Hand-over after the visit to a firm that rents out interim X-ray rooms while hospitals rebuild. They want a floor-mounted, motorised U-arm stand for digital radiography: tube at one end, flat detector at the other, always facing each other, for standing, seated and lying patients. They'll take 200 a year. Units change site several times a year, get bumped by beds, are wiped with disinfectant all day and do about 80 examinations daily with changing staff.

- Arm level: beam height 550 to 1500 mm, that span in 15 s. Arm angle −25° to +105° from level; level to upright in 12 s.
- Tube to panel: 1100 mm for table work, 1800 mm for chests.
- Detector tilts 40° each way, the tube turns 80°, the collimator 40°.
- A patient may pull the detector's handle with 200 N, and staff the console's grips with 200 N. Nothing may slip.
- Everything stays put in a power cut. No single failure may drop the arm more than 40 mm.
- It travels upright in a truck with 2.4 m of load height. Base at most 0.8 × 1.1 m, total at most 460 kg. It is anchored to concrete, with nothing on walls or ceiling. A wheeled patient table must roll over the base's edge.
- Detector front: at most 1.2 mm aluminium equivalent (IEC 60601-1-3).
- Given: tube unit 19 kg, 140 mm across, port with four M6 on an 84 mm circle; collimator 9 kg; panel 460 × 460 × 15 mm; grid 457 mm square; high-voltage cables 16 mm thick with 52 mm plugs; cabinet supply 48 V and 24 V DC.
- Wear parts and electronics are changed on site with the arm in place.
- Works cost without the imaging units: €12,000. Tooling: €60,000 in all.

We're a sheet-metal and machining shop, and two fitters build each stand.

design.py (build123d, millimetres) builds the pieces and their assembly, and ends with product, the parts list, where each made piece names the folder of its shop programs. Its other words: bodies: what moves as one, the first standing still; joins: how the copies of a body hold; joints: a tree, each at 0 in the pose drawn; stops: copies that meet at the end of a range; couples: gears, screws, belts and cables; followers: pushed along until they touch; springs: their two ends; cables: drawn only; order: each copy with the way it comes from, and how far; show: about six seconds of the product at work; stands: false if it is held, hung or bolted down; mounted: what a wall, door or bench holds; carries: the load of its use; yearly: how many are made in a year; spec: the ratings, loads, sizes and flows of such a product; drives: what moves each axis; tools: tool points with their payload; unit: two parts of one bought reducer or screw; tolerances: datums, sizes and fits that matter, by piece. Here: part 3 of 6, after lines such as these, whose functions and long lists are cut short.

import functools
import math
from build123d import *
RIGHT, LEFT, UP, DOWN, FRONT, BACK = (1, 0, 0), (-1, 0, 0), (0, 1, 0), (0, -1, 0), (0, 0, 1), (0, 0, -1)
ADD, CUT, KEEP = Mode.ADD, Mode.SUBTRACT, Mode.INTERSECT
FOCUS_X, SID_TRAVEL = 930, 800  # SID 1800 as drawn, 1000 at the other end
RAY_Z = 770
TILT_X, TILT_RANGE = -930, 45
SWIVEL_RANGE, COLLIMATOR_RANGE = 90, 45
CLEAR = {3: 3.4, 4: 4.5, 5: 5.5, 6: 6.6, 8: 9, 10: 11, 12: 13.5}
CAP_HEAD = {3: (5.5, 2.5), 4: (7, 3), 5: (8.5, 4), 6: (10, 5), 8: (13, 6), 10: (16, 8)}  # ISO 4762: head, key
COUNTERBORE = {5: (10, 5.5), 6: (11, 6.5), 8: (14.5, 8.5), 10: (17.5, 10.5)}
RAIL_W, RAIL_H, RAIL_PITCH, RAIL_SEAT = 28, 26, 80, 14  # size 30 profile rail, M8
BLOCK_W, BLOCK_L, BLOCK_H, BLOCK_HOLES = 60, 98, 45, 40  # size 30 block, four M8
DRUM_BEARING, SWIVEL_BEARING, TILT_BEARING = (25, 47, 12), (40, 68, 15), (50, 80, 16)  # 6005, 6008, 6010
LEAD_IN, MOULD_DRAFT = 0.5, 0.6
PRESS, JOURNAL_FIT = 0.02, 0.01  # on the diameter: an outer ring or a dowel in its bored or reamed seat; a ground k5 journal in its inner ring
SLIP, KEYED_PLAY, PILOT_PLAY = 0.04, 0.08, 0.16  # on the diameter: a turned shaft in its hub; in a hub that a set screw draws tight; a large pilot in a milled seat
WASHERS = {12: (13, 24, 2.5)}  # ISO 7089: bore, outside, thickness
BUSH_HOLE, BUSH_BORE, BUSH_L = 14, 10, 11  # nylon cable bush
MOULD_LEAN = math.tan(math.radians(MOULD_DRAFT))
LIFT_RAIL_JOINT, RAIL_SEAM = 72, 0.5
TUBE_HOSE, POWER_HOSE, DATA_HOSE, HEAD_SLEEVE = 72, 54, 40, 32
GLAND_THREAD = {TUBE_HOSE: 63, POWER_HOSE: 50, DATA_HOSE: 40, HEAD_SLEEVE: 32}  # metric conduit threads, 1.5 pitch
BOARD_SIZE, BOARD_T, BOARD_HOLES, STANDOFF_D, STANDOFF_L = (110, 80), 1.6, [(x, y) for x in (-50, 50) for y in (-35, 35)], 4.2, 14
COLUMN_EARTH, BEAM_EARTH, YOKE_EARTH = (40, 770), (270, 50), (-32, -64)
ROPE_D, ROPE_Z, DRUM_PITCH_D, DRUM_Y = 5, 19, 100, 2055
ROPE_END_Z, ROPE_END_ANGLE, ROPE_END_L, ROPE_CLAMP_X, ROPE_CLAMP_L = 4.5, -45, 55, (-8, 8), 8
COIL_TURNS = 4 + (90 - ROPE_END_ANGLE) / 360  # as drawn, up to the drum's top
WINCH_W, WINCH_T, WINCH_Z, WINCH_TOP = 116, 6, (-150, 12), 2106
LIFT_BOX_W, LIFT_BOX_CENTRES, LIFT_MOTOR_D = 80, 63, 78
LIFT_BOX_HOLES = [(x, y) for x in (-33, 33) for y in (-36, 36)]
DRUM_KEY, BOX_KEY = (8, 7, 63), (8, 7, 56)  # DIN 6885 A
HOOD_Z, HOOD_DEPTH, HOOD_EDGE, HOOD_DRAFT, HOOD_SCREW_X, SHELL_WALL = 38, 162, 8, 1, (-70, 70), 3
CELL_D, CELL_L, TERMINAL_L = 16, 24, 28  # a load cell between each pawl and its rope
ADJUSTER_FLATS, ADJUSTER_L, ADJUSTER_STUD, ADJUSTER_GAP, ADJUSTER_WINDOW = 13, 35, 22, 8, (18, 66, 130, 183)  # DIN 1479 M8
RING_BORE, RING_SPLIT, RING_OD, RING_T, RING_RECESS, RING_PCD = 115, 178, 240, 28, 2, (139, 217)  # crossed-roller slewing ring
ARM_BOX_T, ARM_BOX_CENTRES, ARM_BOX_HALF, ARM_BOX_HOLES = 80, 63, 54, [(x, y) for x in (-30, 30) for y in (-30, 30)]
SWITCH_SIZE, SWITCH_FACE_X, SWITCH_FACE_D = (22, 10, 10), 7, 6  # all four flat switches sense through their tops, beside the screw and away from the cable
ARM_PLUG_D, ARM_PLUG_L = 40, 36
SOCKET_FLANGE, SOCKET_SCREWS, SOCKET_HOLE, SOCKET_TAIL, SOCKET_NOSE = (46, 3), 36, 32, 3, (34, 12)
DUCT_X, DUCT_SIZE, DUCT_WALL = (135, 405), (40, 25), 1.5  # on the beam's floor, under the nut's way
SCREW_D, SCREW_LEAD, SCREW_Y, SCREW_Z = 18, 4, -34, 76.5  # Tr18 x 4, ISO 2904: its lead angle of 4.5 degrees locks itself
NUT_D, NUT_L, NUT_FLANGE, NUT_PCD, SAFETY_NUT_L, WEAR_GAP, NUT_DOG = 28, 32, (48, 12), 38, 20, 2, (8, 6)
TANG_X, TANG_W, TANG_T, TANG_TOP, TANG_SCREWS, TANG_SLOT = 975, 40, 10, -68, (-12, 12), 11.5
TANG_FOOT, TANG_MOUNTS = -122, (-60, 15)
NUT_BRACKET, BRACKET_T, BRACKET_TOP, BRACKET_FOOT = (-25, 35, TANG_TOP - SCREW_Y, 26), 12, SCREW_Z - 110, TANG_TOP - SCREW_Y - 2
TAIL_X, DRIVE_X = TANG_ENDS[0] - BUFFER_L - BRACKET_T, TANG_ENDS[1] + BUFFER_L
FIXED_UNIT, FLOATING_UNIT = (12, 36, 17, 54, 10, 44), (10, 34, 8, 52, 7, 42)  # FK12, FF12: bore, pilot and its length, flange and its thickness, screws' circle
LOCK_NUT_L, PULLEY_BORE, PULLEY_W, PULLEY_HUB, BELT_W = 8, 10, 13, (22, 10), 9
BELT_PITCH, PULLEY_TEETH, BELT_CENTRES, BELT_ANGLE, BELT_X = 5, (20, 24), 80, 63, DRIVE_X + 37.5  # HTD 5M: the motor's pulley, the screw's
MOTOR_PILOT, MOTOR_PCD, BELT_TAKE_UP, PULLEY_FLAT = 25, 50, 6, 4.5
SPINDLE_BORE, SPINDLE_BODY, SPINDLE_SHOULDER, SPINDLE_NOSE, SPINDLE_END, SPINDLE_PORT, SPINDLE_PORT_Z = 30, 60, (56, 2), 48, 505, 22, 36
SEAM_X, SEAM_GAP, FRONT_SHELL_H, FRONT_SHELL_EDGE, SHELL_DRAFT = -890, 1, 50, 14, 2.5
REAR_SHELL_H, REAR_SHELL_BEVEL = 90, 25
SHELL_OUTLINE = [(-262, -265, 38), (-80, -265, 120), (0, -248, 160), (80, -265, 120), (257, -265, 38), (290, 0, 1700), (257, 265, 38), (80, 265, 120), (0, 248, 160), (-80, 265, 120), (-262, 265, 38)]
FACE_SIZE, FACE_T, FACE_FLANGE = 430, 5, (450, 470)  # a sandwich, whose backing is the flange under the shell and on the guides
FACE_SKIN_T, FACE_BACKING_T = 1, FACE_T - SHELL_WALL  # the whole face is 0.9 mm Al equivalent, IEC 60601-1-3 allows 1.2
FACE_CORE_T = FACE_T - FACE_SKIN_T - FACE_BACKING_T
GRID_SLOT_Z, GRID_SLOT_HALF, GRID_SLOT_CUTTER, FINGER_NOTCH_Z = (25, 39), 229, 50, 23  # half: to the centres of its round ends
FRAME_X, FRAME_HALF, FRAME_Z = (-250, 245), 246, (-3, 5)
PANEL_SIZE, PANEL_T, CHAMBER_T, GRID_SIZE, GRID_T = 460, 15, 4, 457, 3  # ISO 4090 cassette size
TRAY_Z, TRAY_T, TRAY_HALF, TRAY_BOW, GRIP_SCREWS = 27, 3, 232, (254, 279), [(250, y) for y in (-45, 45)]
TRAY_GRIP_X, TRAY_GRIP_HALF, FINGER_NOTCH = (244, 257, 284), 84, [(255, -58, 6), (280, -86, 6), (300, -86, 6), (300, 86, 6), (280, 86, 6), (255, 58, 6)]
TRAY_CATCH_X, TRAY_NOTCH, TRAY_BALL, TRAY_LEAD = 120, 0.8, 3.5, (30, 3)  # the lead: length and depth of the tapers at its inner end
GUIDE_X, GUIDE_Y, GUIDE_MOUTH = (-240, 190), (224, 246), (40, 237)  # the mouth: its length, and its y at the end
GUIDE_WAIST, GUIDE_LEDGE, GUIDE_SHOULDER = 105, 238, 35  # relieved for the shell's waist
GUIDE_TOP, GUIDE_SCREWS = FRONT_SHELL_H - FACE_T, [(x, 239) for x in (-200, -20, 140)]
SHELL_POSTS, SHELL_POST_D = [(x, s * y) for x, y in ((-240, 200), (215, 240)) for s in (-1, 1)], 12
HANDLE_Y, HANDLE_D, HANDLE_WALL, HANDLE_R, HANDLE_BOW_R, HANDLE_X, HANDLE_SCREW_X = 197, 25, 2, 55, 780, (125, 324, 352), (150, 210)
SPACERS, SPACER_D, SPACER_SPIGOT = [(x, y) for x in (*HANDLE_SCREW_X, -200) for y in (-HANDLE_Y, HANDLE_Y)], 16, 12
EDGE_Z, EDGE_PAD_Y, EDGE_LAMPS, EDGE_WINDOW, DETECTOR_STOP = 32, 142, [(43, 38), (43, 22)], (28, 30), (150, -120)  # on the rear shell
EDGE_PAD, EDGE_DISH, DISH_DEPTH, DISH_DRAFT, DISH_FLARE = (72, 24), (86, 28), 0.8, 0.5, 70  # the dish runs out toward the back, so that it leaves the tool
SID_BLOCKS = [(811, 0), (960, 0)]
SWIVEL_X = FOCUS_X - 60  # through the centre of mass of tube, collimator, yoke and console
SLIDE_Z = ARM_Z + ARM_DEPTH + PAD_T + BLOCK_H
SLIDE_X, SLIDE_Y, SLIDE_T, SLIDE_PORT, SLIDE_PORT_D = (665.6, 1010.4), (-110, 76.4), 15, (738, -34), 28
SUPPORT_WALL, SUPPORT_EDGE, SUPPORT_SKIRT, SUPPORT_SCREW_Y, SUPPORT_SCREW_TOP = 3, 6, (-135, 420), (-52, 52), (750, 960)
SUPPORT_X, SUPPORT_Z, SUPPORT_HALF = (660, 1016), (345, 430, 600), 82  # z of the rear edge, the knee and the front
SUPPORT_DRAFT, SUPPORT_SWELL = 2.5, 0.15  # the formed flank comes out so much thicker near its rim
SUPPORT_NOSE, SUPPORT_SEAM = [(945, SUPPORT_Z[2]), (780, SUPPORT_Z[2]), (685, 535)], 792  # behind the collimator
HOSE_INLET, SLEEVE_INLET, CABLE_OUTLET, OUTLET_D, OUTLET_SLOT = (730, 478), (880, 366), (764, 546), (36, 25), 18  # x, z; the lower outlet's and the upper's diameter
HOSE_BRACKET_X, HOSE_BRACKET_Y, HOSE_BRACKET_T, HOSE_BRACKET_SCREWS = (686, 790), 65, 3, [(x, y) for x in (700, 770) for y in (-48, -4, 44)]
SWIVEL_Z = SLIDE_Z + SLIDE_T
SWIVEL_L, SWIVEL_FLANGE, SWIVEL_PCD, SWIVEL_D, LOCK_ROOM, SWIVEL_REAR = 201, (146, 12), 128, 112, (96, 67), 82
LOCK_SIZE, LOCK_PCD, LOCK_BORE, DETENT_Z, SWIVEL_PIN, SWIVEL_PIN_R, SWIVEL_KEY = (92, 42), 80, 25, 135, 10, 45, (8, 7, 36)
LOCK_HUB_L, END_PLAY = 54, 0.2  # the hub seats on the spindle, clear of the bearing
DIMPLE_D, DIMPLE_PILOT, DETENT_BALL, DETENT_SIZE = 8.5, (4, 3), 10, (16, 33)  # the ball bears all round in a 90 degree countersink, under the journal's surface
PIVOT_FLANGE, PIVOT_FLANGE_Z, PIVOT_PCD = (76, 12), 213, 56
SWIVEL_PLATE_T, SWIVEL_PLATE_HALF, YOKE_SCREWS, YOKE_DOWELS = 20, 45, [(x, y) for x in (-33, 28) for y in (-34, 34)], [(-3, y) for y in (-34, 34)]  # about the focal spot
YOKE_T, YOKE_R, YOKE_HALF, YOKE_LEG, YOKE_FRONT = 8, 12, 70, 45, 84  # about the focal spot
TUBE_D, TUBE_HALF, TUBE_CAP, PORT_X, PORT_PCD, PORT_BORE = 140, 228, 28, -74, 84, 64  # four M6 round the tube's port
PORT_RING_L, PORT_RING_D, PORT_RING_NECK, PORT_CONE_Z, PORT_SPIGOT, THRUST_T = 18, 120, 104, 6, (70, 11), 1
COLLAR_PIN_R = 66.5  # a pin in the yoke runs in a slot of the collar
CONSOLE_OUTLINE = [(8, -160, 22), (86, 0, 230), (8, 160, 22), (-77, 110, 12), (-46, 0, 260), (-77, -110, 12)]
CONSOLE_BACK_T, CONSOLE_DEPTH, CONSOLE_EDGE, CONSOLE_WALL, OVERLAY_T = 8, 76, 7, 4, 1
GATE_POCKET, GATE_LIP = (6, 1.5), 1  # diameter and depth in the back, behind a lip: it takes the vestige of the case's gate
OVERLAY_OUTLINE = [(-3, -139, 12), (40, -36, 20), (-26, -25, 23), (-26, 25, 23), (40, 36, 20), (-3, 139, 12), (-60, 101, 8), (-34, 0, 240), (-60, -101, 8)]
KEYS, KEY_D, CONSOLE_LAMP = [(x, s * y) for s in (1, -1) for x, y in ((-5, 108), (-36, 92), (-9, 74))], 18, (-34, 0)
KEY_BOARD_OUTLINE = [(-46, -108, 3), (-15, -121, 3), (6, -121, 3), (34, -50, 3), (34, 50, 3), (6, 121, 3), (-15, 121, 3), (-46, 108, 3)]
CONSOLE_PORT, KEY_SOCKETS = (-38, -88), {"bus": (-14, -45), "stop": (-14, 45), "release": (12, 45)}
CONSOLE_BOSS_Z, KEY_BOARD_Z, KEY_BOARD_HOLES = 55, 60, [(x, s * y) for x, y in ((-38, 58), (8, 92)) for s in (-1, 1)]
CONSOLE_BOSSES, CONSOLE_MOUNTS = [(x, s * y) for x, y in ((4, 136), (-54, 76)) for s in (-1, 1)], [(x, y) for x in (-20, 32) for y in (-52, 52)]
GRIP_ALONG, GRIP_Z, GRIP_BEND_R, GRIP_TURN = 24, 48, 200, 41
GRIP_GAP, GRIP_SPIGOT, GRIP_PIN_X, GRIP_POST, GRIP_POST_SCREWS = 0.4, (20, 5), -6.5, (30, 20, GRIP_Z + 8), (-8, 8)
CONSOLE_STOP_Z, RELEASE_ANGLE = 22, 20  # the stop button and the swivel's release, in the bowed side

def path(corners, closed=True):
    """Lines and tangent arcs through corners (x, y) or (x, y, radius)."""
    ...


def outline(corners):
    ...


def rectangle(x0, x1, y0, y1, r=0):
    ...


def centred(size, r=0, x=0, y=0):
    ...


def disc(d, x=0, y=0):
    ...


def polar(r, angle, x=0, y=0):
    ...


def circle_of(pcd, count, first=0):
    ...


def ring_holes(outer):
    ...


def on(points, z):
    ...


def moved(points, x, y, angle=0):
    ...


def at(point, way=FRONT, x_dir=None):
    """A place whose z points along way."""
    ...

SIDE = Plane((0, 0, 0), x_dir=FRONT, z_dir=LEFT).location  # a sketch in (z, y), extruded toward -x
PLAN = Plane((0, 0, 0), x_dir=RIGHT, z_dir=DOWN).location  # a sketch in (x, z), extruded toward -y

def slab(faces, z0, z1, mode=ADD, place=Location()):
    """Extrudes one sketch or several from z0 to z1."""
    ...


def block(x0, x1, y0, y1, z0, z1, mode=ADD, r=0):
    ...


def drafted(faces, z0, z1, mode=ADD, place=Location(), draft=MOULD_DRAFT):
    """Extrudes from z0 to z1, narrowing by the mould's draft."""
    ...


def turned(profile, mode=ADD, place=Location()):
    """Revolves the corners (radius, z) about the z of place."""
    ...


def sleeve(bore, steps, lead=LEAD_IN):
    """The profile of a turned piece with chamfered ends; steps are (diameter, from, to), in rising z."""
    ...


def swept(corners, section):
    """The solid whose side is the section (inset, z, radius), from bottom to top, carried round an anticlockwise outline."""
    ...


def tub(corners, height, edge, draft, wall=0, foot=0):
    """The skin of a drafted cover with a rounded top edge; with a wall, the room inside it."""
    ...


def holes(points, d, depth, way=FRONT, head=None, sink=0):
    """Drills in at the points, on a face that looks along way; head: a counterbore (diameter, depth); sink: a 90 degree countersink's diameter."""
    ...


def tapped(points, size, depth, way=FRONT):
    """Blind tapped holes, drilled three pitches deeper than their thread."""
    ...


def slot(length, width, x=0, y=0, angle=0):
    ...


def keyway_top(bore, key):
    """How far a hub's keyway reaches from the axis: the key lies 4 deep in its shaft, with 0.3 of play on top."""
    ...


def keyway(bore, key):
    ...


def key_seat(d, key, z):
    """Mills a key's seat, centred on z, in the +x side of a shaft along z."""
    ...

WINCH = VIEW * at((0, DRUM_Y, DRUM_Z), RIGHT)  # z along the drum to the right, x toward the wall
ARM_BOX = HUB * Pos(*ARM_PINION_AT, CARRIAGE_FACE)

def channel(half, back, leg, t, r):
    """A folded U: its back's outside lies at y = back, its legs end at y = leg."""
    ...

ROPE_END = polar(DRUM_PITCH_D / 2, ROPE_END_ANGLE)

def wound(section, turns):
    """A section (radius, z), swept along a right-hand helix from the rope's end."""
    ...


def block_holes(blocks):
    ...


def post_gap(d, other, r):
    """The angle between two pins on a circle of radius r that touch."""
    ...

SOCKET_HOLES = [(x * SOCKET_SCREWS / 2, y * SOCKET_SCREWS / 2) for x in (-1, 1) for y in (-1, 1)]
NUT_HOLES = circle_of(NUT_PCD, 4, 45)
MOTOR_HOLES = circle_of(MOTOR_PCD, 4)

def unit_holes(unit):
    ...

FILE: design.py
def guide_cuts():
    """For the panel, the grid and the tray: an outline in (x, z), and the y of its floor."""
    x0, x1 = GUIDE_X[0] - 10, GUIDE_X[1] + 10
    return [(rectangle(x0, x1, FRAME_Z[1] - 6, FRAME_Z[1] + PANEL_T + CHAMBER_T, 6), PANEL_SIZE / 2 + 0.2), (rectangle(x0, x1, TRAY_Z - 0.1, TRAY_Z + TRAY_T + GRID_T + 1, 3.1), GRID_SIZE / 2 + 1),
            (rectangle(-TRAY_HALF - 0.1, x1, TRAY_Z - 0.1, TRAY_Z + TRAY_T + 0.2, 1.55), TRAY_HALF + 0.2)]


MOUTH_ANGLE = math.degrees(math.atan2(GUIDE_MOUTH[1] - TRAY_HALF - 0.2, GUIDE_MOUTH[0]))
MOUTH = Pos(GUIDE_X[1] - GUIDE_MOUTH[0], TRAY_HALF + 0.2) * Rot(0, 0, MOUTH_ANGLE)


def guide_mouth():
    """Flares the tray's groove to the height of the shell's slot; its floor leans out to the slot's width."""
    (low, high), length, floor, roof = GRID_SLOT_Z, GUIDE_MOUTH[0], TRAY_Z - 0.1, TRAY_Z + TRAY_T + 0.2
    return outline([(-5, floor, 1.55), (0, floor), (length, low), (length + 6, low, 2), (length + 6, high, 2), (length, high), (0, roof), (-5, roof, 1.55)])


def guide_waist(side=1):
    return rectangle(-GUIDE_WAIST, GUIDE_WAIST, side * GUIDE_LEDGE, side * (GUIDE_Y[1] + 8), 6)


def tray_guide():
    """Its lower lip holds panel and chamber down, the grid tray runs in the groove above it, and its top carries the face plate."""
    with BuildPart() as part:
        block(*GUIDE_X, *GUIDE_Y, FRAME_Z[1], GUIDE_TOP)
        for face, floor in guide_cuts():
            slab(face, 0, -floor, CUT, PLAN)
        slab(guide_mouth(), 0, 20, CUT, MOUTH * PLAN)
        slab(guide_waist(), GUIDE_SHOULDER, GUIDE_TOP, CUT)
        tapped(on(GUIDE_SCREWS, FRAME_Z[1]), 4, 12, BACK)
    return part.part


def make_lower_guide():
    with BuildPart() as part:
        add(tray_guide())
        holes([(TRAY_CATCH_X, GUIDE_Y[1], TRAY_Z + TRAY_T / 2)], 6, GUIDE_Y[1] - GUIDE_Y[0], UP)  # for the tray's ball catch
    return part.part


def make_upper_guide():
    with BuildPart() as part:
        add(tray_guide())
        mirror(about=Plane.XZ, mode=Mode.REPLACE)
    return part.part


def make_grid_tray():
    (ends, crown), (run, taper), back = TRAY_BOW, TRAY_LEAD, 1.5 - TRAY_HALF
    with BuildPart() as part:
        edge = [(back, TRAY_HALF - taper, 2), (back + run, TRAY_HALF, 20), (ends, TRAY_HALF, 3)]
        slab(outline([*((x, -y, r) for x, y, r in edge), (crown + 5, 0, 1500), *edge[::-1]]), 0, TRAY_T)
        slab(centred((FACE_SIZE + 6, FACE_SIZE + 6), 6), 0, TRAY_T, CUT)
        block(TRAY_GRIP_X[1] - 1, TRAY_GRIP_X[2] + 10, -TRAY_GRIP_HALF - 0.5, TRAY_GRIP_HALF + 0.5, 0, TRAY_T, CUT)
        slab(disc(TRAY_BALL + 0.5, TRAY_CATCH_X, TRAY_HALF - TRAY_NOTCH + (TRAY_BALL + 0.5) / 2), 0, TRAY_T, CUT)
        holes(on(GRIP_SCREWS, TRAY_T), CLEAR[3], TRAY_T)
    return part.part


def make_tray_grip():
    """Sits on the tray's face, z = 0, and lies in the slot, where the shell is notched for the fingers."""
    (rear, bar, front), half = TRAY_GRIP_X, TRAY_GRIP_HALF
    with BuildPart() as part:
        slab(outline([(rear, -half, 3), (front - 12, -half, 8), (front, -55, 20), (front, 55, 20), (front - 12, half, 8), (rear, half, 3)]), -4.6, 7)
        slab(outline([(bar + 1, -60, 2.5), (front - 8, -44, 8), (front - 8, 44, 8), (bar + 1, 60, 2.5)]), -4.6, 7, CUT)
        fillet([e for f in part.faces().filter_by(Plane.XY) for e in f.edges()], 2)
        block(rear - 1, bar + 4, -half - 1, half + 1, -10, 0, CUT)
        holes(on(GRIP_SCREWS, 0), 2.3, 7, BACK)
    return part.part


def front_shell_body(wall=0, foot=0):
    return tub(SHELL_OUTLINE, FRONT_SHELL_H, FRONT_SHELL_EDGE, SHELL_DRAFT, wall, foot)

def rear_shell_body(wall=0, foot=SEAM_GAP):
    lean, knee = math.tan(math.radians(SHELL_DRAFT)), REAR_SHELL_H - REAR_SHELL_BEVEL
    side, slant = knee * lean, wall * math.tan(math.pi / 8)
    length, half = (size / 2 + wall * math.tan(math.radians(90 - DISH_FLARE) / 2) for size in EDGE_DISH)
    with BuildPart() as body:
        add(swept(SHELL_OUTLINE, [(wall + foot * lean, foot), (wall + side, knee - slant, 14 - wall), (side + REAR_SHELL_BEVEL + slant, REAR_SHELL_H - wall, 14 - wall), (side + REAR_SHELL_BEVEL + 7, REAR_SHELL_H - wall)]))
        for place in EDGE_DISHES:
            extrude(place * Pos(0, 0, -wall) * rectangle(-3 * half, half, -length, length, half), 2 * DISH_DEPTH, taper=-DISH_FLARE, mode=CUT)
    return body.part


def bow():
    """The shells' bowed front wall at the seam: the x of its centre, and its radius."""
    (x0, y0, _), (x1, _, radius) = SHELL_OUTLINE[6], SHELL_OUTLINE[5]
    return x1 - radius / math.cos(math.atan2(x1 - x0, y0)), radius


def grid_slot_arc():
    """The middle of the grid's slot in plan, which a side-and-face cutter follows from one drilled end to the other."""
    centre, radius = bow()
    half = math.degrees(math.asin((GRID_SLOT_HALF - 23) / radius))
    return [polar(radius + 8, a, centre) for a in (-half, 0, half)]


GRID_SLOT_ENDS, GRID_SLOT_END_D = [(SHELL_OUTLINE[4][0] + 8, y, sum(GRID_SLOT_Z) / 2) for y in (-GRID_SLOT_HALF, GRID_SLOT_HALF)], GRID_SLOT_Z[1] - GRID_SLOT_Z[0] + 0.2


def make_front_shell():
    with BuildPart() as part:
        add(front_shell_body())
        add(front_shell_body(SHELL_WALL, -1), mode=CUT)
        slab(centred([FACE_SIZE + 0.4] * 2, 4.2), FRONT_SHELL_H - FACE_T, FRONT_SHELL_H, CUT)
        holes(GRID_SLOT_ENDS, GRID_SLOT_END_D, 16, RIGHT)
        slab(Face(Wire([Edge.make_three_point_arc(*grid_slot_arc())]).offset_2d(GRID_SLOT_CUTTER / 2)), *GRID_SLOT_Z, CUT)
        slab(outline(FINGER_NOTCH), FINGER_NOTCH_Z, FRONT_SHELL_H, CUT)
        holes([(TRAY_CATCH_X, SHELL_OUTLINE[6][1], TRAY_Z + TRAY_T / 2)], CLEAR[6], 2 * SHELL_WALL, UP)  # the tray's ball catch is fitted and set through it
    return part.part


def edge_place(y, z):
    """A place on the rear shell's bowed front wall; z points out of it, x across the wall."""
    centre, radius = bow()
    radius -= z * math.tan(math.radians(SHELL_DRAFT))
    return Pos(centre, 0, z) * Rot(0, 0, math.degrees(math.asin(y / radius))) * Pos(radius, 0, 0) * Rot(0, 90 - SHELL_DRAFT, 0)


EDGE_DISHES = [edge_place(y, EDGE_Z) * Pos(0, 0, -DISH_DEPTH) * Rot(0, SHELL_DRAFT - DISH_DRAFT, 0) for y in (-EDGE_PAD_Y, EDGE_PAD_Y)]
EDGE_HOLES = [(place, 8) for place in EDGE_DISHES] + [(edge_place(y, z), 5) for z, y in EDGE_LAMPS] + [(edge_place(*EDGE_WINDOW[::-1]), 8)]


NOTCH_DEPTH = SEAM_X - TILT_X + SPINDLE_NOSE / 2 + 1


def spindle_notch():
    return centred((36, SPINDLE_NOSE + 4), 9, SHELL_OUTLINE[0][0] + 4)


def make_rear_shell():
    with BuildPart() as part:
        add(rear_shell_body())
        add(rear_shell_body(SHELL_WALL, -1), mode=CUT)
        slab(spindle_notch(), 0, NOTCH_DEPTH, CUT)
        holes(on(SPACERS, REAR_SHELL_H), SPACER_SPIGOT + 1.5, SHELL_WALL)
        holes(on([DETECTOR_STOP], REAR_SHELL_H), 16.2, SHELL_WALL)
        for place, d in EDGE_HOLES:
            slab(disc(d), -5, 1, CUT, place)
    return part.part


def face_outline():
    return centred((FACE_SIZE, FACE_SIZE), 4)


def make_face_plate():
    """The face's front skin, flush with the shell."""
    with BuildPart() as part:
        slab(face_outline(), 0, FACE_SKIN_T)
    return part.part


def make_face_core():
    """Holds the skins apart and lets the X-rays through."""
    with BuildPart() as part:
        slab(face_outline(), 0, FACE_CORE_T)
    return part.part


def make_face_backing():
    """The face's rear skin and flange."""
    with BuildPart() as part:
        slab(centred(FACE_FLANGE, 25), 0, FACE_BACKING_T)
    return part.part


def make_shell_post():
    with BuildPart() as part:
        turned(sleeve(0, [(SHELL_POST_D, 0, FRONT_SHELL_H - SHELL_WALL - FRAME_Z[1])]))
        tapped([(0, 0, 0)], 4, 12, BACK)
    return part.part


SPACER_L = REAR_SHELL_H + FRAME_Z[0]


def make_shell_spacer():
    """Its spigot passes through the rear shell, so that the screws draw down on metal."""
    with BuildPart() as part:
        turned(sleeve(0, [(SPACER_SPIGOT, 0, SHELL_WALL), (SPACER_D, SHELL_WALL, SPACER_L)]))
        tapped([(0, 0, 0)], 6, 17, BACK)
        tapped([(0, 0, SPACER_L)], 6, 15)
    return part.part


def handle_path():
    start, corner, crown = HANDLE_X
    return path([(start, -HANDLE_Y), (corner, -HANDLE_Y, HANDLE_R), (crown, 0, HANDLE_BOW_R), (corner, HANDLE_Y, HANDLE_R), (start, HANDLE_Y)], closed=False)


def make_handle():
    with BuildPart() as part:
        section = at((HANDLE_X[0], -HANDLE_Y, 0), RIGHT) * (disc(HANDLE_D) - disc(HANDLE_D - 2 * HANDLE_WALL))
        sweep(section, Wire(handle_path()))
        holes(on(SPACERS[:4], HANDLE_D / 2), CLEAR[6], HANDLE_D)
    return part.part


def make_handle_plug():
    """Fills the tube under both screws."""
    depths = [x - HANDLE_X[0] for x in HANDLE_SCREW_X]
    with BuildPart() as part:
        turned(sleeve(0, [(HANDLE_D - 2 * HANDLE_WALL - 0.3, -depths[1] - 12, 0), (HANDLE_D, 0, 3)], 1))
        holes([(HANDLE_D / 2, 0, -depth) for depth in depths], CLEAR[6], HANDLE_D, RIGHT)
    return part.part


# ---- Tube head
SWIVEL_HOLES, SWIVEL_DOWELS = circle_of(SWIVEL_PCD, 4, 45), circle_of(SWIVEL_PCD, 2)
PIVOT_HOLES, PIVOT_DOWELS = circle_of(PIVOT_PCD, 4), circle_of(PIVOT_PCD, 2, 135)
PORT_HOLES = circle_of(PORT_PCD, 4, 45)
SWIVEL_STOPS = [polar(SWIVEL_PIN_R, side * (SWIVEL_RANGE + post_gap(SWIVEL_PIN, SWIVEL_PIN, SWIVEL_PIN_R))) for side in (-1, 1)]
SWIVEL_TIP, SWIVEL_OFFSET = PIVOT_FLANGE_Z + PIVOT_FLANGE[1], FOCUS_X - SWIVEL_X
SWIVEL_KEY_Z = LOCK_ROOM[1] - 12
LOCK_HUB_Z = (SWIVEL_REAR - END_PLAY - LOCK_HUB_L, SWIVEL_REAR - END_PLAY)


def make_tube_carriage():
    with BuildPart() as part:
        block(*SLIDE_X, *SLIDE_Y, 0, SLIDE_T, r=8)
        slab(disc(SLIDE_PORT_D + 4, *SLIDE_PORT), 0, SLIDE_T, CUT)
        holes(on(block_holes(SID_BLOCKS), SLIDE_T), CLEAR[8], SLIDE_T, head=COUNTERBORE[8])
        holes(on(moved(SWIVEL_HOLES, SWIVEL_X, 0), SLIDE_T), 8, SLIDE_T)
        holes(on(moved(SWIVEL_DOWELS, SWIVEL_X, 0), SLIDE_T), 8 - PRESS, 11)
        holes(on(HOSE_BRACKET_SCREWS, SLIDE_T), 6, SLIDE_T)
        tapped([(TANG_X + x, SLIDE_Y[0], SLIDE_T / 2) for x in TANG_MOUNTS], 6, 16, DOWN)
        tapped([(x, SLIDE_Y[1], SLIDE_T / 2) for x in SUPPORT_SCREW_TOP], 5, 12, UP)
        for x, way in zip(SLIDE_X, (LEFT, RIGHT)):
            tapped([(x, y, SLIDE_T / 2) for y in SUPPORT_SCREW_Y], 5, 12, way)
    return part.part


def between(a, b, width):
    """A slot whose round ends are centred on a and b."""
    return slot(math.dist(a, b) + width, width, (a[0] + b[0]) / 2, (a[1] + b[1]) / 2, math.degrees(math.atan2(b[1] - a[1], b[0] - a[0])))


def cable_bracket(side, toe):
    """A folded angle on the tube carriage: its leg stands under the cover's lower or upper wall, and its foot reaches in to y = toe."""
    (x0, x1), t, top = HOSE_BRACKET_X, HOSE_BRACKET_T, CABLE_OUTLET[1] + 28
    outer, inner = side * HOSE_BRACKET_Y, side * (HOSE_BRACKET_Y - t)
    with BuildPart() as part:
        slab(outline([(toe, SWIVEL_Z), (outer, SWIVEL_Z, 2 * t), (outer, top + 1), (inner, top + 1), (inner, SWIVEL_Z + t, t), (toe, SWIVEL_Z + t)]), x0, x1, ADD, Plane.YZ.location)
        slab(outline([(x0, SWIVEL_Z), (x1, SWIVEL_Z), (x1, top, 6), (CABLE_OUTLET[0] - 12, top, 12), (x0, HOSE_INLET[1] + 40, 12)]), -outer, outer, KEEP, PLAN)
        holes(on([(x, y) for x, y in HOSE_BRACKET_SCREWS if y * side > 0], SWIVEL_Z + t), CLEAR[6], t)
    return part.part


def make_hose_bracket():
    """Takes the pull of the hose and of the head's cables. A plug passes the gland's hole, and its cable slides along the slot to its outlet."""
    with BuildPart() as part:
        add(cable_bracket(-1, 8))
        slab([disc(GLAND_THREAD[TUBE_HOSE] + 0.6, *HOSE_INLET), between(HOSE_INLET, CABLE_OUTLET, OUTLET_SLOT), disc(OUTLET_D[0], *CABLE_OUTLET)], HOSE_BRACKET_Y - HOSE_BRACKET_T, HOSE_BRACKET_Y, CUT, PLAN)
        holes(on([SLIDE_PORT], SWIVEL_Z + HOSE_BRACKET_T), SLIDE_PORT_D, HOSE_BRACKET_T)
    return part.part


def make_outlet_bracket():
    """Takes the pull of the cathode's cable, which is laid in from the side."""
    with BuildPart() as part:
        add(cable_bracket(1, 28))
        slab([disc(OUTLET_D[1], *CABLE_OUTLET), between(CABLE_OUTLET, (HOSE_BRACKET_X[1], CABLE_OUTLET[1]), OUTLET_SLOT)], -HOSE_BRACKET_Y, HOSE_BRACKET_T - HOSE_BRACKET_Y, CUT, PLAN)
    return part.part


def make_swivel_housing():
    (flange, t), (room, floor), (_, seat, width) = SWIVEL_FLANGE, LOCK_ROOM, SWIVEL_BEARING
    r, front = (seat - PRESS) / 2, SWIVEL_L - width
    with BuildPart() as part:
        outside = [(flange / 2, 0), (flange / 2, t), (SWIVEL_D / 2, t), (SWIVEL_D / 2, SWIVEL_L - 1), (SWIVEL_D / 2 - 1, SWIVEL_L)]
        inside = [(r + LEAD_IN, SWIVEL_L), (r, SWIVEL_L - LEAD_IN), (r, front), (r - 4, front), (r - 4, SWIVEL_REAR + width), (r, SWIVEL_REAR + width), (r, floor + LEAD_IN), (r + LEAD_IN, floor), (room / 2, floor), (room / 2, 0)]
        turned(outside + inside)
        holes(on(SWIVEL_HOLES, t), CLEAR[8], t)
        holes(on(SWIVEL_DOWELS, t), 8.05, t)
        tapped(on(circle_of(LOCK_PCD, 3, 90), floor), 5, 11, BACK)
        holes(on(SWIVEL_STOPS, SWIVEL_L), SWIVEL_PIN - PRESS, 15)
        holes([(0, SWIVEL_D / 2, DETENT_Z)], DETENT_SIZE[0], 32, UP)
        holes([(-SWIVEL_D / 2, 0, 17)], 9, 12, LEFT)  # the lock's lead
    return part.part


def make_swivel_spindle():
    journal, (flange, t), (rear, seat) = SWIVEL_BEARING[0] + JOURNAL_FIT, PIVOT_FLANGE, LOCK_HUB_Z
    with BuildPart() as part:
        turned(sleeve(0, [(LOCK_BORE - SLIP, rear + 1, seat), (journal, seat, SWIVEL_L), (SWIVEL_BEARING[0] + 6, SWIVEL_L, PIVOT_FLANGE_Z), (flange, PIVOT_FLANGE_Z, SWIVEL_TIP)], 1))
        key_seat(LOCK_BORE, SWIVEL_KEY, SWIVEL_KEY_Z)
        tapped([(0, 0, rear + 1)], 8, 20, BACK)
        holes(on(PIVOT_HOLES, SWIVEL_TIP), 8, t)
        holes(on(PIVOT_DOWELS, SWIVEL_TIP), 8 - PRESS, t)
        for way in (UP, LEFT, RIGHT):  # the detent's dimples
            holes([Vector(way) * (journal / 2) + Vector(0, 0, DETENT_Z)], *DIMPLE_PILOT, way, sink=DIMPLE_D)
    return part.part


SUPPORT_LEAN = math.tan(math.radians(SUPPORT_DRAFT))


def support_body(wall=0, foot=0):
    """The tapered cover over the swivel, with a skirt that reaches below the beam; with a wall, the room inside it."""
    (left, right), (rear, knee, front), (hem, top) = SUPPORT_X, SUPPORT_Z, SUPPORT_SKIRT
    lean = lambda z: (z - rear) * SUPPORT_LEAN
    low = rear - 30
    plan = [(left + lean(low), low), (right - lean(low), low), (right - lean(knee), knee), *SUPPORT_NOSE, (left + lean(knee), knee)]
    flank = [(z, SUPPORT_HALF - lean(z)) for z in (low, front + 10)]
    skirt = [(low, hem + lean(low)), (top, hem + lean(top)), (top, 0), (low, 0)]
    bodies = []
    for side in (flank[::-1] + [(z, -y) for z, y in flank], skirt):
        faces = [Face(f.outer_wire().offset_2d(-wall, Kind.INTERSECTION)) if wall else f for f in (outline(plan), outline(side))]
        with BuildPart() as body:
            slab(faces[0], -200, 200, ADD, PLAN)
            slab(faces[1], 0, -1100, KEEP, SIDE)
            block(0, 1100, -200, 200, 0, rear + foot, CUT)
            fillet([e for e in body.edges() if e.center().Z > rear + foot + 1e-3 and (side is not skirt or e.center().Y < -10)], SUPPORT_EDGE - wall)
        bodies.append(body.part)
    return bodies[0] + bodies[1]


def to_seam(width, x, y):
    """A slot from (x, y) past the seam, so that the half slides off what stands in it."""
    return between((x, y), (SUPPORT_SEAM + math.copysign(10, SUPPORT_SEAM - x), y), width)


def support_notches(side):
    """In the rear edge, for the rail and for the sleeve's gland: an outline, and the z of its floor."""
    rail = centred((36, RAIL_W + 4), 9, SUPPORT_X[side > 0]), SUPPORT_Z[0] + RAIL_H
    return [rail] + [(rectangle(SUPPORT_SEAM - 12, SLEEVE_INLET[0] + 24, SUPPORT_SKIRT[0] - 12, SUPPORT_SKIRT[0] + 16, 9), SLEEVE_INLET[1] + 23)] * (side > 0)


def support_slots():
    """In the left half, under and over the hose bracket."""
    return {DOWN: [to_seam(TUBE_HOSE + 20, *HOSE_INLET), to_seam(OUTLET_D[0] + 10, *CABLE_OUTLET), between(HOSE_INLET, CABLE_OUTLET, OUTLET_D[0] + 10)], UP: [to_seam(OUTLET_D[1] + 5, *CABLE_OUTLET)]}


def nose_slot():
    return to_seam(SWIVEL_D + 4, SWIVEL_X, 0)


SUPPORT_SCREW_Z = SLIDE_Z + SLIDE_T / 2


def support_screws(side):
    """Where the heads bear on one half of the cover, and the way that the wall looks there."""
    inset = (SUPPORT_SCREW_Z - 4.8 - SUPPORT_Z[0]) * SUPPORT_LEAN
    return [((SUPPORT_X[side > 0] - side * inset, y, SUPPORT_SCREW_Z), (side, 0, 0)) for y in SUPPORT_SCREW_Y] + [((SUPPORT_SCREW_TOP[side > 0], SUPPORT_HALF - inset + SUPPORT_SWELL, SUPPORT_SCREW_Z), UP)]


def support_half(side):
    """The cover parts behind the collimator, so that it comes off with the tube in place."""
    with BuildPart() as part:
        add(support_body())
        add(support_body(SUPPORT_WALL, -1), mode=CUT)
        split(bisect_by=Plane((SUPPORT_SEAM + side * SEAM_GAP / 2, 0, 0), z_dir=(side, 0, 0)), keep=Keep.TOP)
        for face, floor in support_notches(side):
            slab(face, SUPPORT_Z[0], floor, CUT)
        for place, way in support_screws(side):
            holes([Vector(place) + Vector(way) * 0.5], CLEAR[5], 6, way)
    return part.part


def make_support_cover():
    with BuildPart() as part:
        add(support_half(-1))
        for way, faces in support_slots().items():
            slab(faces, -way[1] * HOSE_BRACKET_Y, -way[1] * SUPPORT_HALF, CUT, PLAN)
    return part.part


def make_swivel_cover():
    with BuildPart() as part:
        add(support_half(1))
        slab(nose_slot(), SUPPORT_Z[2] - SUPPORT_WALL - 1, SUPPORT_Z[2], CUT)
    return part.part


YOKE_BACK = SWIVEL_Z + SWIVEL_TIP + SWIVEL_PLATE_T - RAY_Z
YOKE_WEB = PORT_X - YOKE_T


def make_swivel_plate():
    """About the focal spot: it sets the yoke off the spindle by so much that the head balances; its pin meets the stops."""
    left, half, t = -SWIVEL_OFFSET - PIVOT_FLANGE[0] / 2, SWIVEL_PLATE_HALF, SWIVEL_PLATE_T
    with BuildPart() as part:
        slab(outline([(left, -half, 40), (YOKE_LEG, -half, 8), (YOKE_LEG, half, 8), (left, half, 40)]), 0, t)
        holes(on(moved(PIVOT_HOLES, -SWIVEL_OFFSET, 0), t), CLEAR[8], t, head=COUNTERBORE[8])
        holes(on(moved(PIVOT_DOWELS, -SWIVEL_OFFSET, 0), t), 8.05, t)
        holes(on(YOKE_SCREWS, t), 8, t)
        holes(on(YOKE_DOWELS, t), 8 - PRESS, 12)
        holes([(SWIVEL_PIN_R - SWIVEL_OFFSET, 0, t)], SWIVEL_PIN - PRESS, t)
    return part.part


def make_tube_yoke():
    """A folded U about the focal spot: the swivel plate on its rear leg, the tube's port on its web, the console on its front leg."""
    middle, half = (YOKE_BACK + YOKE_FRONT) / 2, (YOKE_FRONT - YOKE_BACK) / 2
    with BuildPart() as part:
        slab(Pos(0, middle) * Rot(0, 0, -90) * channel(half, YOKE_WEB, YOKE_LEG, YOKE_T, YOKE_R), -YOKE_HALF, YOKE_HALF, ADD, PLAN)
        holes([(YOKE_WEB, 0, 0)], PORT_SPIGOT[0] + PILOT_PLAY, YOKE_T, LEFT)
        holes([(YOKE_WEB, y, z) for z, y in PORT_HOLES], CLEAR[6], YOKE_T, LEFT)
        holes(on(YOKE_SCREWS, YOKE_BACK), CLEAR[8], YOKE_T, BACK)
        holes(on(YOKE_DOWELS, YOKE_BACK), 8.05, YOKE_T, BACK)
        holes(on(CONSOLE_MOUNTS, YOKE_FRONT), CLEAR[5], YOKE_T)
        holes(on(YOKE_SCREWS, YOKE_FRONT), 15, YOKE_T)  # for the driver, as are the next
        holes(on(CONSOLE_MOUNTS, YOKE_BACK), 12, YOKE_T, BACK)
        holes(on([YOKE_EARTH], YOKE_BACK), 4, YOKE_T, BACK)
        holes([(YOKE_WEB, 0, -COLLAR_PIN_R)], 6 - PRESS, YOKE_T, LEFT)
    return part.part


def make_port_ring():
    """Its spigot passes through the yoke into the tube's port. The collimator turns on its rim: four steel screws reach behind the cone, and two plungers on it give the drag."""
    bore, neck, rim, spigot, length = PORT_BORE / 2, PORT_RING_NECK / 2, PORT_RING_D / 2 - 0.03, PORT_SPIGOT[0] / 2, PORT_SPIGOT[1]
    with BuildPart() as part:
        turned([(bore, -length), (spigot - LEAD_IN, -length), (spigot, LEAD_IN - length), (spigot, 0), (neck, 0), (neck, PORT_CONE_Z), (rim, PORT_CONE_Z + rim - neck),
                (rim, PORT_RING_L - LEAD_IN), (rim - LEAD_IN, PORT_RING_L), (bore, PORT_RING_L)])
        holes(on(PORT_HOLES, PORT_RING_L), CLEAR[6], PORT_RING_L, head=(11, 10))
    return part.part


def make_thrust_washer():
    with BuildPart() as part:
        slab(disc(PORT_RING_D - 0.6) - disc(PORT_PCD + 14), 0, THRUST_T)
    return part.part


def grip_root(side):
    """Where a grip stands, just clear of the console's slanted shoulder; z points out of it."""
    (x0, y0, _), (x1, y1, _) = CONSOLE_OUTLINE[3], CONSOLE_OUTLINE[2]
    along = Vector(x1 - x0, side * (y1 - y0)).normalized()
    out = Vector(-abs(along.Y), side * along.X)
    return Plane(Vector(x0, side * y0, GRIP_Z) + along * GRIP_ALONG + out * (GRIP_GAP - GRIP_Z * MOULD_LEAN), x_dir=-along, z_dir=out).location


def grip_foot(side):
    """Where a grip's post stands on the console's back; y points toward the grip."""
    root = Plane(grip_root(side))
    return Plane(root.origin - root.z_dir * (GRIP_SPIGOT[1] + GRIP_POST[1] / 2) - (0, 0, GRIP_Z), x_dir=root.z_dir.cross(Vector(FRONT)), z_dir=FRONT).location


GRIP_POST_HOLES = [tuple((grip_foot(side) * Pos(x, 0)).position)[:2] for side in (1, -1) for x in GRIP_POST_SCREWS]


CONSOLE_NOSE = CONSOLE_OUTLINE[1][0] - CONSOLE_OUTLINE[1][2] * (1 / math.cos(math.atan2(CONSOLE_OUTLINE[1][0] - CONSOLE_OUTLINE[0][0], CONSOLE_OUTLINE[2][1])) - 1)
CONSOLE_STOP = Pos(CONSOLE_NOSE, 0, 0) * Rot(0, 90 - MOULD_DRAFT, 0) * Pos(-CONSOLE_STOP_Z, 0, 0)
CONSOLE_RELEASE = Pos(CONSOLE_NOSE - CONSOLE_OUTLINE[1][2], 0) * Rot(0, 0, RELEASE_ANGLE) * Pos(CONSOLE_OUTLINE[1][2] - CONSOLE_NOSE, 0) * CONSOLE_STOP


def console_body(wall=0):
    return tub(CONSOLE_OUTLINE, CONSOLE_DEPTH, CONSOLE_EDGE, MOULD_DRAFT, wall)


def console_moulding():
    roof = CONSOLE_DEPTH - CONSOLE_WALL + 1
    with BuildPart() as part:
        add(console_body())
        add(console_body(CONSOLE_WALL), mode=CUT)
        drafted([disc(10, *p) for p in CONSOLE_BOSSES], roof, CONSOLE_BOSS_Z)
        drafted([disc(7, *p) for p in KEY_BOARD_HOLES], roof, KEY_BOARD_Z + BOARD_T)
        slab(Face(outline(OVERLAY_OUTLINE).outer_wire().offset_2d(0.3)), CONSOLE_DEPTH - OVERLAY_T, CONSOLE_DEPTH, CUT)
        holes(on(KEYS, CONSOLE_DEPTH), KEY_D + 1, CONSOLE_WALL)
        holes(on([CONSOLE_LAMP], CONSOLE_DEPTH), 5.5, CONSOLE_WALL)
        holes(on(CONSOLE_BOSSES, CONSOLE_BOSS_Z), 5, roof - 1 - CONSOLE_BOSS_Z, BACK)
        holes(on(KEY_BOARD_HOLES, KEY_BOARD_Z + BOARD_T), 2.3, 10, BACK)
    return part.part


def make_console_case():
    with BuildPart() as part:
        add(console_moulding())
        for place in (CONSOLE_STOP, CONSOLE_RELEASE):
            slab(disc(16.2), -CONSOLE_WALL - 1, 1, CUT, place)
        for side in (1, -1):
            slab(disc(GRIP_SPIGOT[0] + 1), -CONSOLE_WALL - 1, 1, CUT, grip_root(side))
    return part.part


def make_console_back():
    with BuildPart() as part:
        slab(outline(CONSOLE_OUTLINE), -CONSOLE_BACK_T, 0)
        holes(on(CONSOLE_BOSSES, 0), CLEAR[4], CONSOLE_BACK_T)
        holes(on(GRIP_POST_HOLES, 0), CLEAR[5], CONSOLE_BACK_T)
        holes(on(CONSOLE_MOUNTS, 0), 5, CONSOLE_BACK_T)
        holes(on([CONSOLE_PORT], 0), BUSH_HOLE, CONSOLE_BACK_T)
        holes([(CONSOLE_NOSE - GATE_LIP - GATE_POCKET[0] / 2, 0, 0)], *GATE_POCKET)
    return part.part


def make_overlay():
    with BuildPart() as part:
        slab(outline(OVERLAY_OUTLINE), 0, OVERLAY_T)
        holes(on(KEYS, OVERLAY_T), KEY_D + 1, OVERLAY_T)
        holes(on([CONSOLE_LAMP], OVERLAY_T), 5.5, OVERLAY_T)
    return part.part


def grip_casting():
    """A curved horn with a flared tip."""
    sections = [(0, 18, 16), (0.15, 17.5, 15.5), (0.4, 16, 14.5), (0.65, 14, 13), (0.88, 12.5, 12.5), (1, 15, 14)]  # share of its length, half width, half depth
    with BuildPart() as part:
        for share, a, b in sections:
            with BuildSketch(Pos(GRIP_BEND_R, 0, 0) * Rot(0, GRIP_TURN * share, 0) * Pos(-GRIP_BEND_R, 0, 0)):
                Ellipse(a, b)
        loft()
        tip = Pos(GRIP_BEND_R, 0, 0) * Rot(0, GRIP_TURN, 0) * Pos(-GRIP_BEND_R, 0, 0)
        turned([(0, 0), (0, 5), (22, 5), (22, -4), (11, 0, 55)], CUT, tip)
    return part.part


def make_grip():
    with BuildPart() as part:
        add(grip_casting())
        slab(disc(GRIP_SPIGOT[0]), -GRIP_SPIGOT[1], 0)  # passes through the case's wall
        tapped([(0, 0, -GRIP_SPIGOT[1])], 6, 17, BACK)
        holes([(GRIP_PIN_X, 0, -GRIP_SPIGOT[1])], 3 - PRESS, 8, BACK)  # a pin clocks it on its post
    return part.part


def make_grip_post():
    """Takes a hand's force from the grip to the console's back, past the plastic case."""
    w, t, h = GRIP_POST
    with BuildPart() as part:
        slab(centred((w, t)), 0, h)
        holes([(0, t / 2, GRIP_Z)], CLEAR[6], t, UP)
        holes([(x, t / 2, GRIP_Z) for x in (-GRIP_PIN_X, GRIP_PIN_X)], 3.1, 6, UP)
        tapped([(x, 0, 0) for x in GRIP_POST_SCREWS], 5, 14, BACK)
    return part.part


def bare_board(face, screws):
    with BuildPart() as part:
        slab(face, 0, BOARD_T)
        holes(on(screws, BOARD_T), 3.2, BOARD_T)
    return part.part


def make_key_board():
    return bare_board(outline(KEY_BOARD_OUTLINE), KEY_BOARD_HOLES)


def make_axis_board():
    return bare_board(centred(BOARD_SIZE, 3), BOARD_HOLES)


def make_control_board():
    return bare_board(centred(BOARD_SIZE, 3), BOARD_HOLES)


# ---- Bought parts
def hexagon(flats):
    return outline(circle_of(flats / math.cos(math.pi / 6), 6))


@functools.cache
def standard(name):
    """A standard part by its name, such as ISO4762 M8x25."""
    kind, size = name.split()
    d, length = (*(float(v) for v in size.lstrip("M").split("x")), 0)[:2]
    r, tip = d / 2, min(0.12 * d, 0.6)
    shank = [(0, -length), (r - tip, -length), (r, tip - length)]
    with BuildPart() as part:
        if kind == "ISO4762":
            head, key = CAP_HEAD[d]
            turned([*shank, (r, 0), (head / 2, 0), (head / 2, 0.9 * d), (head / 2 - 0.1 * d, d), (0, d)])
            slab(hexagon(key), 0.45 * d, d, CUT)
        elif kind in ("ISO7380", "TAPPING"):
            high = 0.55 * d if kind == "ISO7380" else 0.8 * d
            turned([*shank, (r, 0), (0.95 * d, 0), (0.95 * d, 0.3 * high), (0.7 * d, 0.75 * high), (0.4 * d, high), (0, high)])
            slab(hexagon(0.6 * d), 0.35 * high, high, CUT)
        elif kind == "ISO10642":
            turned([*shank, (r, -0.62 * d), (1.12 * d - 0.02, -0.02), (1.12 * d - 0.02, 0), (0, 0)])
            slab(hexagon(0.6 * d), -0.4 * d, 0, CUT)
        elif kind in ("ISO4026", "ROD"):
            turned([*shank, (r, 0), (0, 0)])
            if kind == "ISO4026":
                slab(hexagon(r), -0.45 * d, 0, CUT)
        elif kind in ("ISO2338", "ISO8734"):
            turned(sleeve(0, [(d, 0, length)], 0.6))
        elif kind == "ISO4032":
            slab(hexagon(1.5 * d) - disc(d), 0, 0.9 * d)
        elif kind == "ISO4035":
            slab(hexagon(1.625 * d) - disc(d), 0, r)
        elif kind == "INSERT":
            slab(disc(d + 1) - disc(d), -length, 0)
        elif kind == "ISO7089":
            bore, outside, t = WASHERS[d]
            slab(disc(outside) - disc(bore), 0, t)
        elif kind == "STANDOFF":
            slab(disc(STANDOFF_D) - disc(d), 0, length)
    return part.part


def plain(steps, bore=0, lead=0.3):
    with BuildPart() as part:
        turned(sleeve(bore, steps, lead))
    return part.part


def ring(bore, outside, z0, z1):
    return plain([(outside, z0, z1)], bore, LEAD_IN)


def bearing_split(size):
    return size[0] + 0.32 * (size[1] - size[0])


def ball_row(size, play=0):
    """The balls in their grooves, as one ring"""
    return Plane.XZ * disc(0.4 * size[2] + play, bearing_split(size) / 2, size[2] / 2)


def inner_ring(size):
    with BuildPart() as part:
        add(ring(size[0], bearing_split(size), 0, size[2]))
        revolve(ball_row(size), Axis.Z)
    return part.part


def outer_ring(size):
    with BuildPart() as part:
        add(ring(bearing_split(size) + 0.1, size[1], 0, size[2]))
        revolve(ball_row(size, 0.1), Axis.Z, mode=CUT)
    return part.part


def parallel_key(size):
    with BuildPart() as part:
        slab(slot(size[2], size[0]), 0, size[1])
    return part.part


def rail_section(play=0):
    w, h = RAIL_W / 2 + play, RAIL_H + play
    side = [(w, 0), (w, 7), (w - 4, 11), (w - 4, 15), (w, 19), (w, h - 3), (w - 3, h)]
    return outline(side + [(-x, y) for x, y in side[::-1]])


def profile_rail(screws, end, joint=0):
    """Runs along y from 0."""
    with BuildPart() as part:
        slab(rail_section(), 0, -2 * end - (screws - 1) * RAIL_PITCH, ADD, PLAN)
        holes([(0, end + k * RAIL_PITCH, RAIL_H) for k in range(screws)], CLEAR[8], RAIL_H, head=(14, RAIL_H - RAIL_SEAT))
        if joint:
            slab(rail_section(1) - rail_section(-RAIL_SEAM), RAIL_SEAM - joint, -RAIL_SEAM - joint, CUT, PLAN)
    return part.part


def make_guide_block():
    with BuildPart() as part:
        slab(rectangle(-BLOCK_W / 2, BLOCK_W / 2, 6, BLOCK_H, 1), -35, 35, ADD, PLAN)
        slab(rectangle(1 - BLOCK_W / 2, BLOCK_W / 2 - 1, 6, BLOCK_H - 1, 3), -BLOCK_L / 2, BLOCK_L / 2, ADD, PLAN)  # end caps and wipers
        slab(rail_section(0.05), -BLOCK_L / 2, BLOCK_L / 2, CUT, PLAN)
        holes(on(block_holes([(0, 0)]), BLOCK_H), 8, 12)
    return part.part


def slewing_ring(outer):
    with BuildPart() as part:
        add(ring(RING_SPLIT, RING_OD, 0, RING_T) if outer else ring(RING_BORE, RING_SPLIT - 0.1, 0, RING_T))
        holes(on(ring_holes(outer), RING_T), 8 if outer else CLEAR[8], RING_T)
    return part.part

def motor_can(d, length):
    with BuildPart() as part:
        turned(sleeve(0, [(d, 0, 14), (d - 3, 14, length - 24), (d, length - 24, length)], 1.5))
    return part.part


def motor_tail(d, length):
    """A brake or an encoder behind a motor."""
    with BuildPart() as part:
        turned(sleeve(0, [(d - 8, 0, 3), (d, 3, length)], 1.5))
    return part.part


LIFT_STACK, ARM_STACK, SID_STACK = [(LIFT_MOTOR_D, 190), (76, 45), (58, 40)], [(76, 135), (70, 35), (50, 24)], [(63, 150), (56, 35), (40, 24)]
LIFT_MOTOR = WINCH * at((LIFT_BOX_CENTRES, -56, (WINCH_W + LIFT_BOX_W) / 2), DOWN)
ARM_MOTOR = ARM_BOX * at((ARM_BOX_CENTRES, ARM_BOX_HALF, ARM_BOX_T / 2), UP)


def behind(stack, count):
    return Pos(0, 0, sum(length for _, length in stack[:count]))


def make_lift_gearbox():
    with BuildPart() as part:
        slab(outline([(-56, -56, 24), (LIFT_BOX_CENTRES + 43, -56, 3), (LIFT_BOX_CENTRES + 43, 56, 16), (-56, 56, 24)]), 0, LIFT_BOX_W)
        slab([slot(70, 5, LIFT_BOX_CENTRES + 10 * k, 0, 90) for k in range(4)], LIFT_BOX_W - 4, LIFT_BOX_W, CUT)  # cooling ribs
        holes([(0, 0, LIFT_BOX_W)], 40.1, LIFT_BOX_W)
        holes(on(LIFT_BOX_HOLES, LIFT_BOX_W), CLEAR[6], LIFT_BOX_W, head=COUNTERBORE[6])
    return part.part


def make_lift_output():
    with BuildPart() as part:
        add(ring(DRUM_BEARING[0], 40, 0, LIFT_BOX_W))
        slab(keyway(DRUM_BEARING[0], BOX_KEY), 0, LIFT_BOX_W, CUT)
    return part.part


def make_arm_gearbox():
    with BuildPart() as part:
        half, right = ARM_BOX_HALF, ARM_BOX_CENTRES + 38
        slab(outline([(-half, -half, half), (right, -half, 24), (right, half, 3), (-half, half, half)]), 0, ARM_BOX_T)
        holes([(0, 0, ARM_BOX_T)], 32.1, 30)
        holes(on(ARM_BOX_HOLES, ARM_BOX_T), CLEAR[8], ARM_BOX_T, head=(14.5, 12))
    return part.part


def output_shaft(collar, d, z0, z1, z2, key, screw):
    with BuildPart() as part:
        turned(sleeve(0, [(collar, z0, z1), (d - 0.02, z1, z2)]))
        block(0, keyway_top(d, key) - 0.3, -key[0] / 2, key[0] / 2, z1 + 2, z2 - 2)
        holes([(0, 0, z2)], screw, 2.5 * screw)
    return part.part


FIXED_SEAT, PULLEY_SCREW_Z = DRIVE_X + BRACKET_T, (PULLEY_W + PULLEY_HUB[1]) / 2
LOCK_NUT_Z, NUT_FACE = FIXED_SEAT + FIXED_UNIT[4], TANG_W / 2 + NUT_FLANGE[1]


def make_lead_screw():
    """Bought with its ends machined for the bearing units, the lock nut and the pulley."""
    tail, shoulder, neck, end = TAIL_X + BRACKET_T, FIXED_SEAT - FIXED_UNIT[2], LOCK_NUT_Z + LOCK_NUT_L, BELT_X + PULLEY_W / 2 + PULLEY_HUB[1]
    with BuildPart() as part:
        turned(sleeve(0, [(FLOATING_UNIT[0], TAIL_X - 5, tail), (SCREW_D, tail, shoulder), (FIXED_UNIT[0], shoulder, neck), (PULLEY_BORE - SLIP, neck, end)]))
        block(PULLEY_FLAT, PULLEY_BORE, -PULLEY_BORE, PULLEY_BORE, end - PULLEY_HUB[1], end, CUT)
    return part.part


def nut_dog(play):
    """The dog by which the nut keeps the safety nut from turning, free to close the gap as the thread wears."""
    back = NUT_FACE - NUT_L
    block(SCREW_D / 2 + 0.5 - play, NUT_D / 2 - 1 + 9 * play, -NUT_DOG[0] / 2 - play, NUT_DOG[0] / 2 + play, back - NUT_DOG[1] - WEAR_GAP * bool(play), back, CUT if play else ADD)


def make_lead_nut():
    with BuildPart() as part:
        turned(sleeve(SCREW_D + 0.1, [(NUT_D, NUT_FACE - NUT_L, TANG_W / 2), (NUT_FLANGE[0], TANG_W / 2, NUT_FACE)]))
        nut_dog(0)
        holes(on(NUT_HOLES, NUT_FACE), 5, NUT_FLANGE[1])
    return part.part


def make_safety_nut():
    """Runs unloaded under the nut, and takes the tube head if the nut's thread wears through."""
    top = NUT_FACE - NUT_L - WEAR_GAP
    with BuildPart() as part:
        turned(sleeve(SCREW_D + 0.1, [(NUT_D - 0.1, top - SAFETY_NUT_L, top)]))
        nut_dog(0.5)
    return part.part


def bearing_unit(unit):
    """Its flange lies on z = 0."""
    bore, pilot, length, flange, t, _ = unit
    with BuildPart() as part:
        turned(sleeve(bore + SLIP, [(pilot, -length, 0), (flange, 0, t)]))
        holes(on(unit_holes(unit), t), CLEAR[4], t, head=(7.5, 4))
    return part.part


def make_sid_motor():
    with BuildPart() as part:
        add(motor_can(*SID_STACK[0]))
        slab(disc(MOTOR_PILOT), -2, 0)
        holes([(0, 0, -2)], PULLEY_BORE + 0.1, 32, BACK)
        holes(on(MOTOR_HOLES, 0), 5, 10, BACK)
    return part.part


def make_sid_output():
    middle = DRIVE_X - BELT_X
    with BuildPart() as part:
        turned(sleeve(0, [(PULLEY_BORE - SLIP, middle - PULLEY_W / 2, 29.9)]))
        block(PULLEY_FLAT, PULLEY_BORE, -PULLEY_BORE, PULLEY_BORE, middle + PULLEY_W / 2, middle + PULLEY_W / 2 + PULLEY_HUB[1], CUT)
    return part.part


def pulley_r(teeth):
    return teeth * BELT_PITCH / math.tau - 0.57


def pulley(teeth):
    """Flanged, about its middle, with its hub toward +z."""
    r, half, (hub, length) = pulley_r(teeth), PULLEY_W / 2, PULLEY_HUB
    with BuildPart() as part:
        turned(sleeve(PULLEY_BORE, [(2 * r + 6, -half, 1 - half), (2 * r, 1 - half, half - 1), (2 * r + 6, half - 1, half), (hub, half, half + length)], 0.3))
        slab([disc(3.1, *p) for p in circle_of(2 * r - 1.2, teeth)], 1 - half, half - 1, CUT)
        holes([(hub / 2, 0, PULLEY_SCREW_Z)], 4, hub / 2, RIGHT)
    return part.part


def make_belt():
    """From the lead screw's axis toward the motor's, along +x; its teeth are left off"""
    small, large = (pulley_r(teeth) for teeth in PULLEY_TEETH)
    a = math.degrees(math.acos((large - small) / BELT_CENTRES))

    def loop(t):
        arcs = [Edge.make_three_point_arc(*(polar(r + t, b, x) for b in (a, middle, -a))) for r, x, middle in ((large, 0, 180), (small, BELT_CENTRES, 0))]
        return Face(Wire(arcs + [Edge.make_line(polar(large + t, b), polar(small + t, b, BELT_CENTRES)) for b in (a, -a)]))

    with BuildPart() as part:
        slab(loop(1.7), -BELT_W / 2, BELT_W / 2)
        slab(loop(0), -BELT_W / 2, BELT_W / 2, CUT)
    return part.part


def make_rope_cell():
    return plain([(8, -14, 0), (CELL_D, 0, CELL_L), (8, CELL_L, CELL_L + ADJUSTER_STUD)], 0, LEAD_IN)


def make_rope_adjuster():
    with BuildPart() as part:
        slab(hexagon(ADJUSTER_FLATS) - disc(8), 0, ADJUSTER_L)
    return part.part


def make_arm_socket():
    """Its flange lies on z = 0."""
    (side, t), (nose, length) = SOCKET_FLANGE, SOCKET_NOSE
    with BuildPart() as part:
        turned(sleeve(0, [(SOCKET_HOLE - 0.5, -SOCKET_TAIL, 0), (nose, 0, t + length)]))
        slab(centred((side, side), 4), 0, t)
        holes(on(SOCKET_HOLES, t), CLEAR[4], t)
    return part.part


def make_arm_plug():
    """A fluted coupling ring, and a back shell that grips the sleeve."""
    nose, length = SOCKET_NOSE
    with BuildPart() as part:
        turned(sleeve(0, [(ARM_PLUG_D, 0, length + 4), (ARM_PLUG_D - 4, length + 4, length + 6), (ARM_PLUG_D - 1, length + 6, ARM_PLUG_L)], 1))
        slab([disc(4, *p) for p in circle_of(ARM_PLUG_D + 2, 12, 15)], 0, length + 4, CUT)
        holes([(0, 0, 0)], nose, length + 1, BACK)
        holes([(0, 0, ARM_PLUG_L)], HEAD_SLEEVE + 1, ARM_PLUG_L - 2 * length)
    return part.part


def make_cable_duct():
    with BuildPart() as part:
        slab(centred(DUCT_SIZE, 1) - centred([s - 2 * DUCT_WALL for s in DUCT_SIZE]), -DUCT_X[0], -DUCT_X[1], ADD, SIDE)
    return part.part


def make_end_switch():
    with BuildPart() as part:
        slab(centred(SWITCH_SIZE[:2], 1.5), 0, SWITCH_SIZE[2])
        holes([(0, 0, SWITCH_SIZE[2])], CLEAR[4], SWITCH_SIZE[2], head=(7.4, 4.5))
        holes([(SWITCH_FACE_X, 0, SWITCH_SIZE[2])], SWITCH_FACE_D, 0.2)
    return part.part


def make_rope_coil():
    x, y = ROPE_END
    with BuildPart() as part:
        add(wound(disc(ROPE_D - 0.05, DRUM_PITCH_D / 2), COIL_TURNS))  # a rope thins by a hundredth under load
        slab(disc(ROPE_D - 0.1, ROPE_END_Z, y), -x - 1, ROPE_END_L - x - 0.5, ADD, SIDE)  # its end, in the drum's hole
    return part.part


def make_left_rope_coil():
    return make_rope_coil().mirror(Plane.XY)


def elbow_reach(hose):
    return hose / 2 + 22
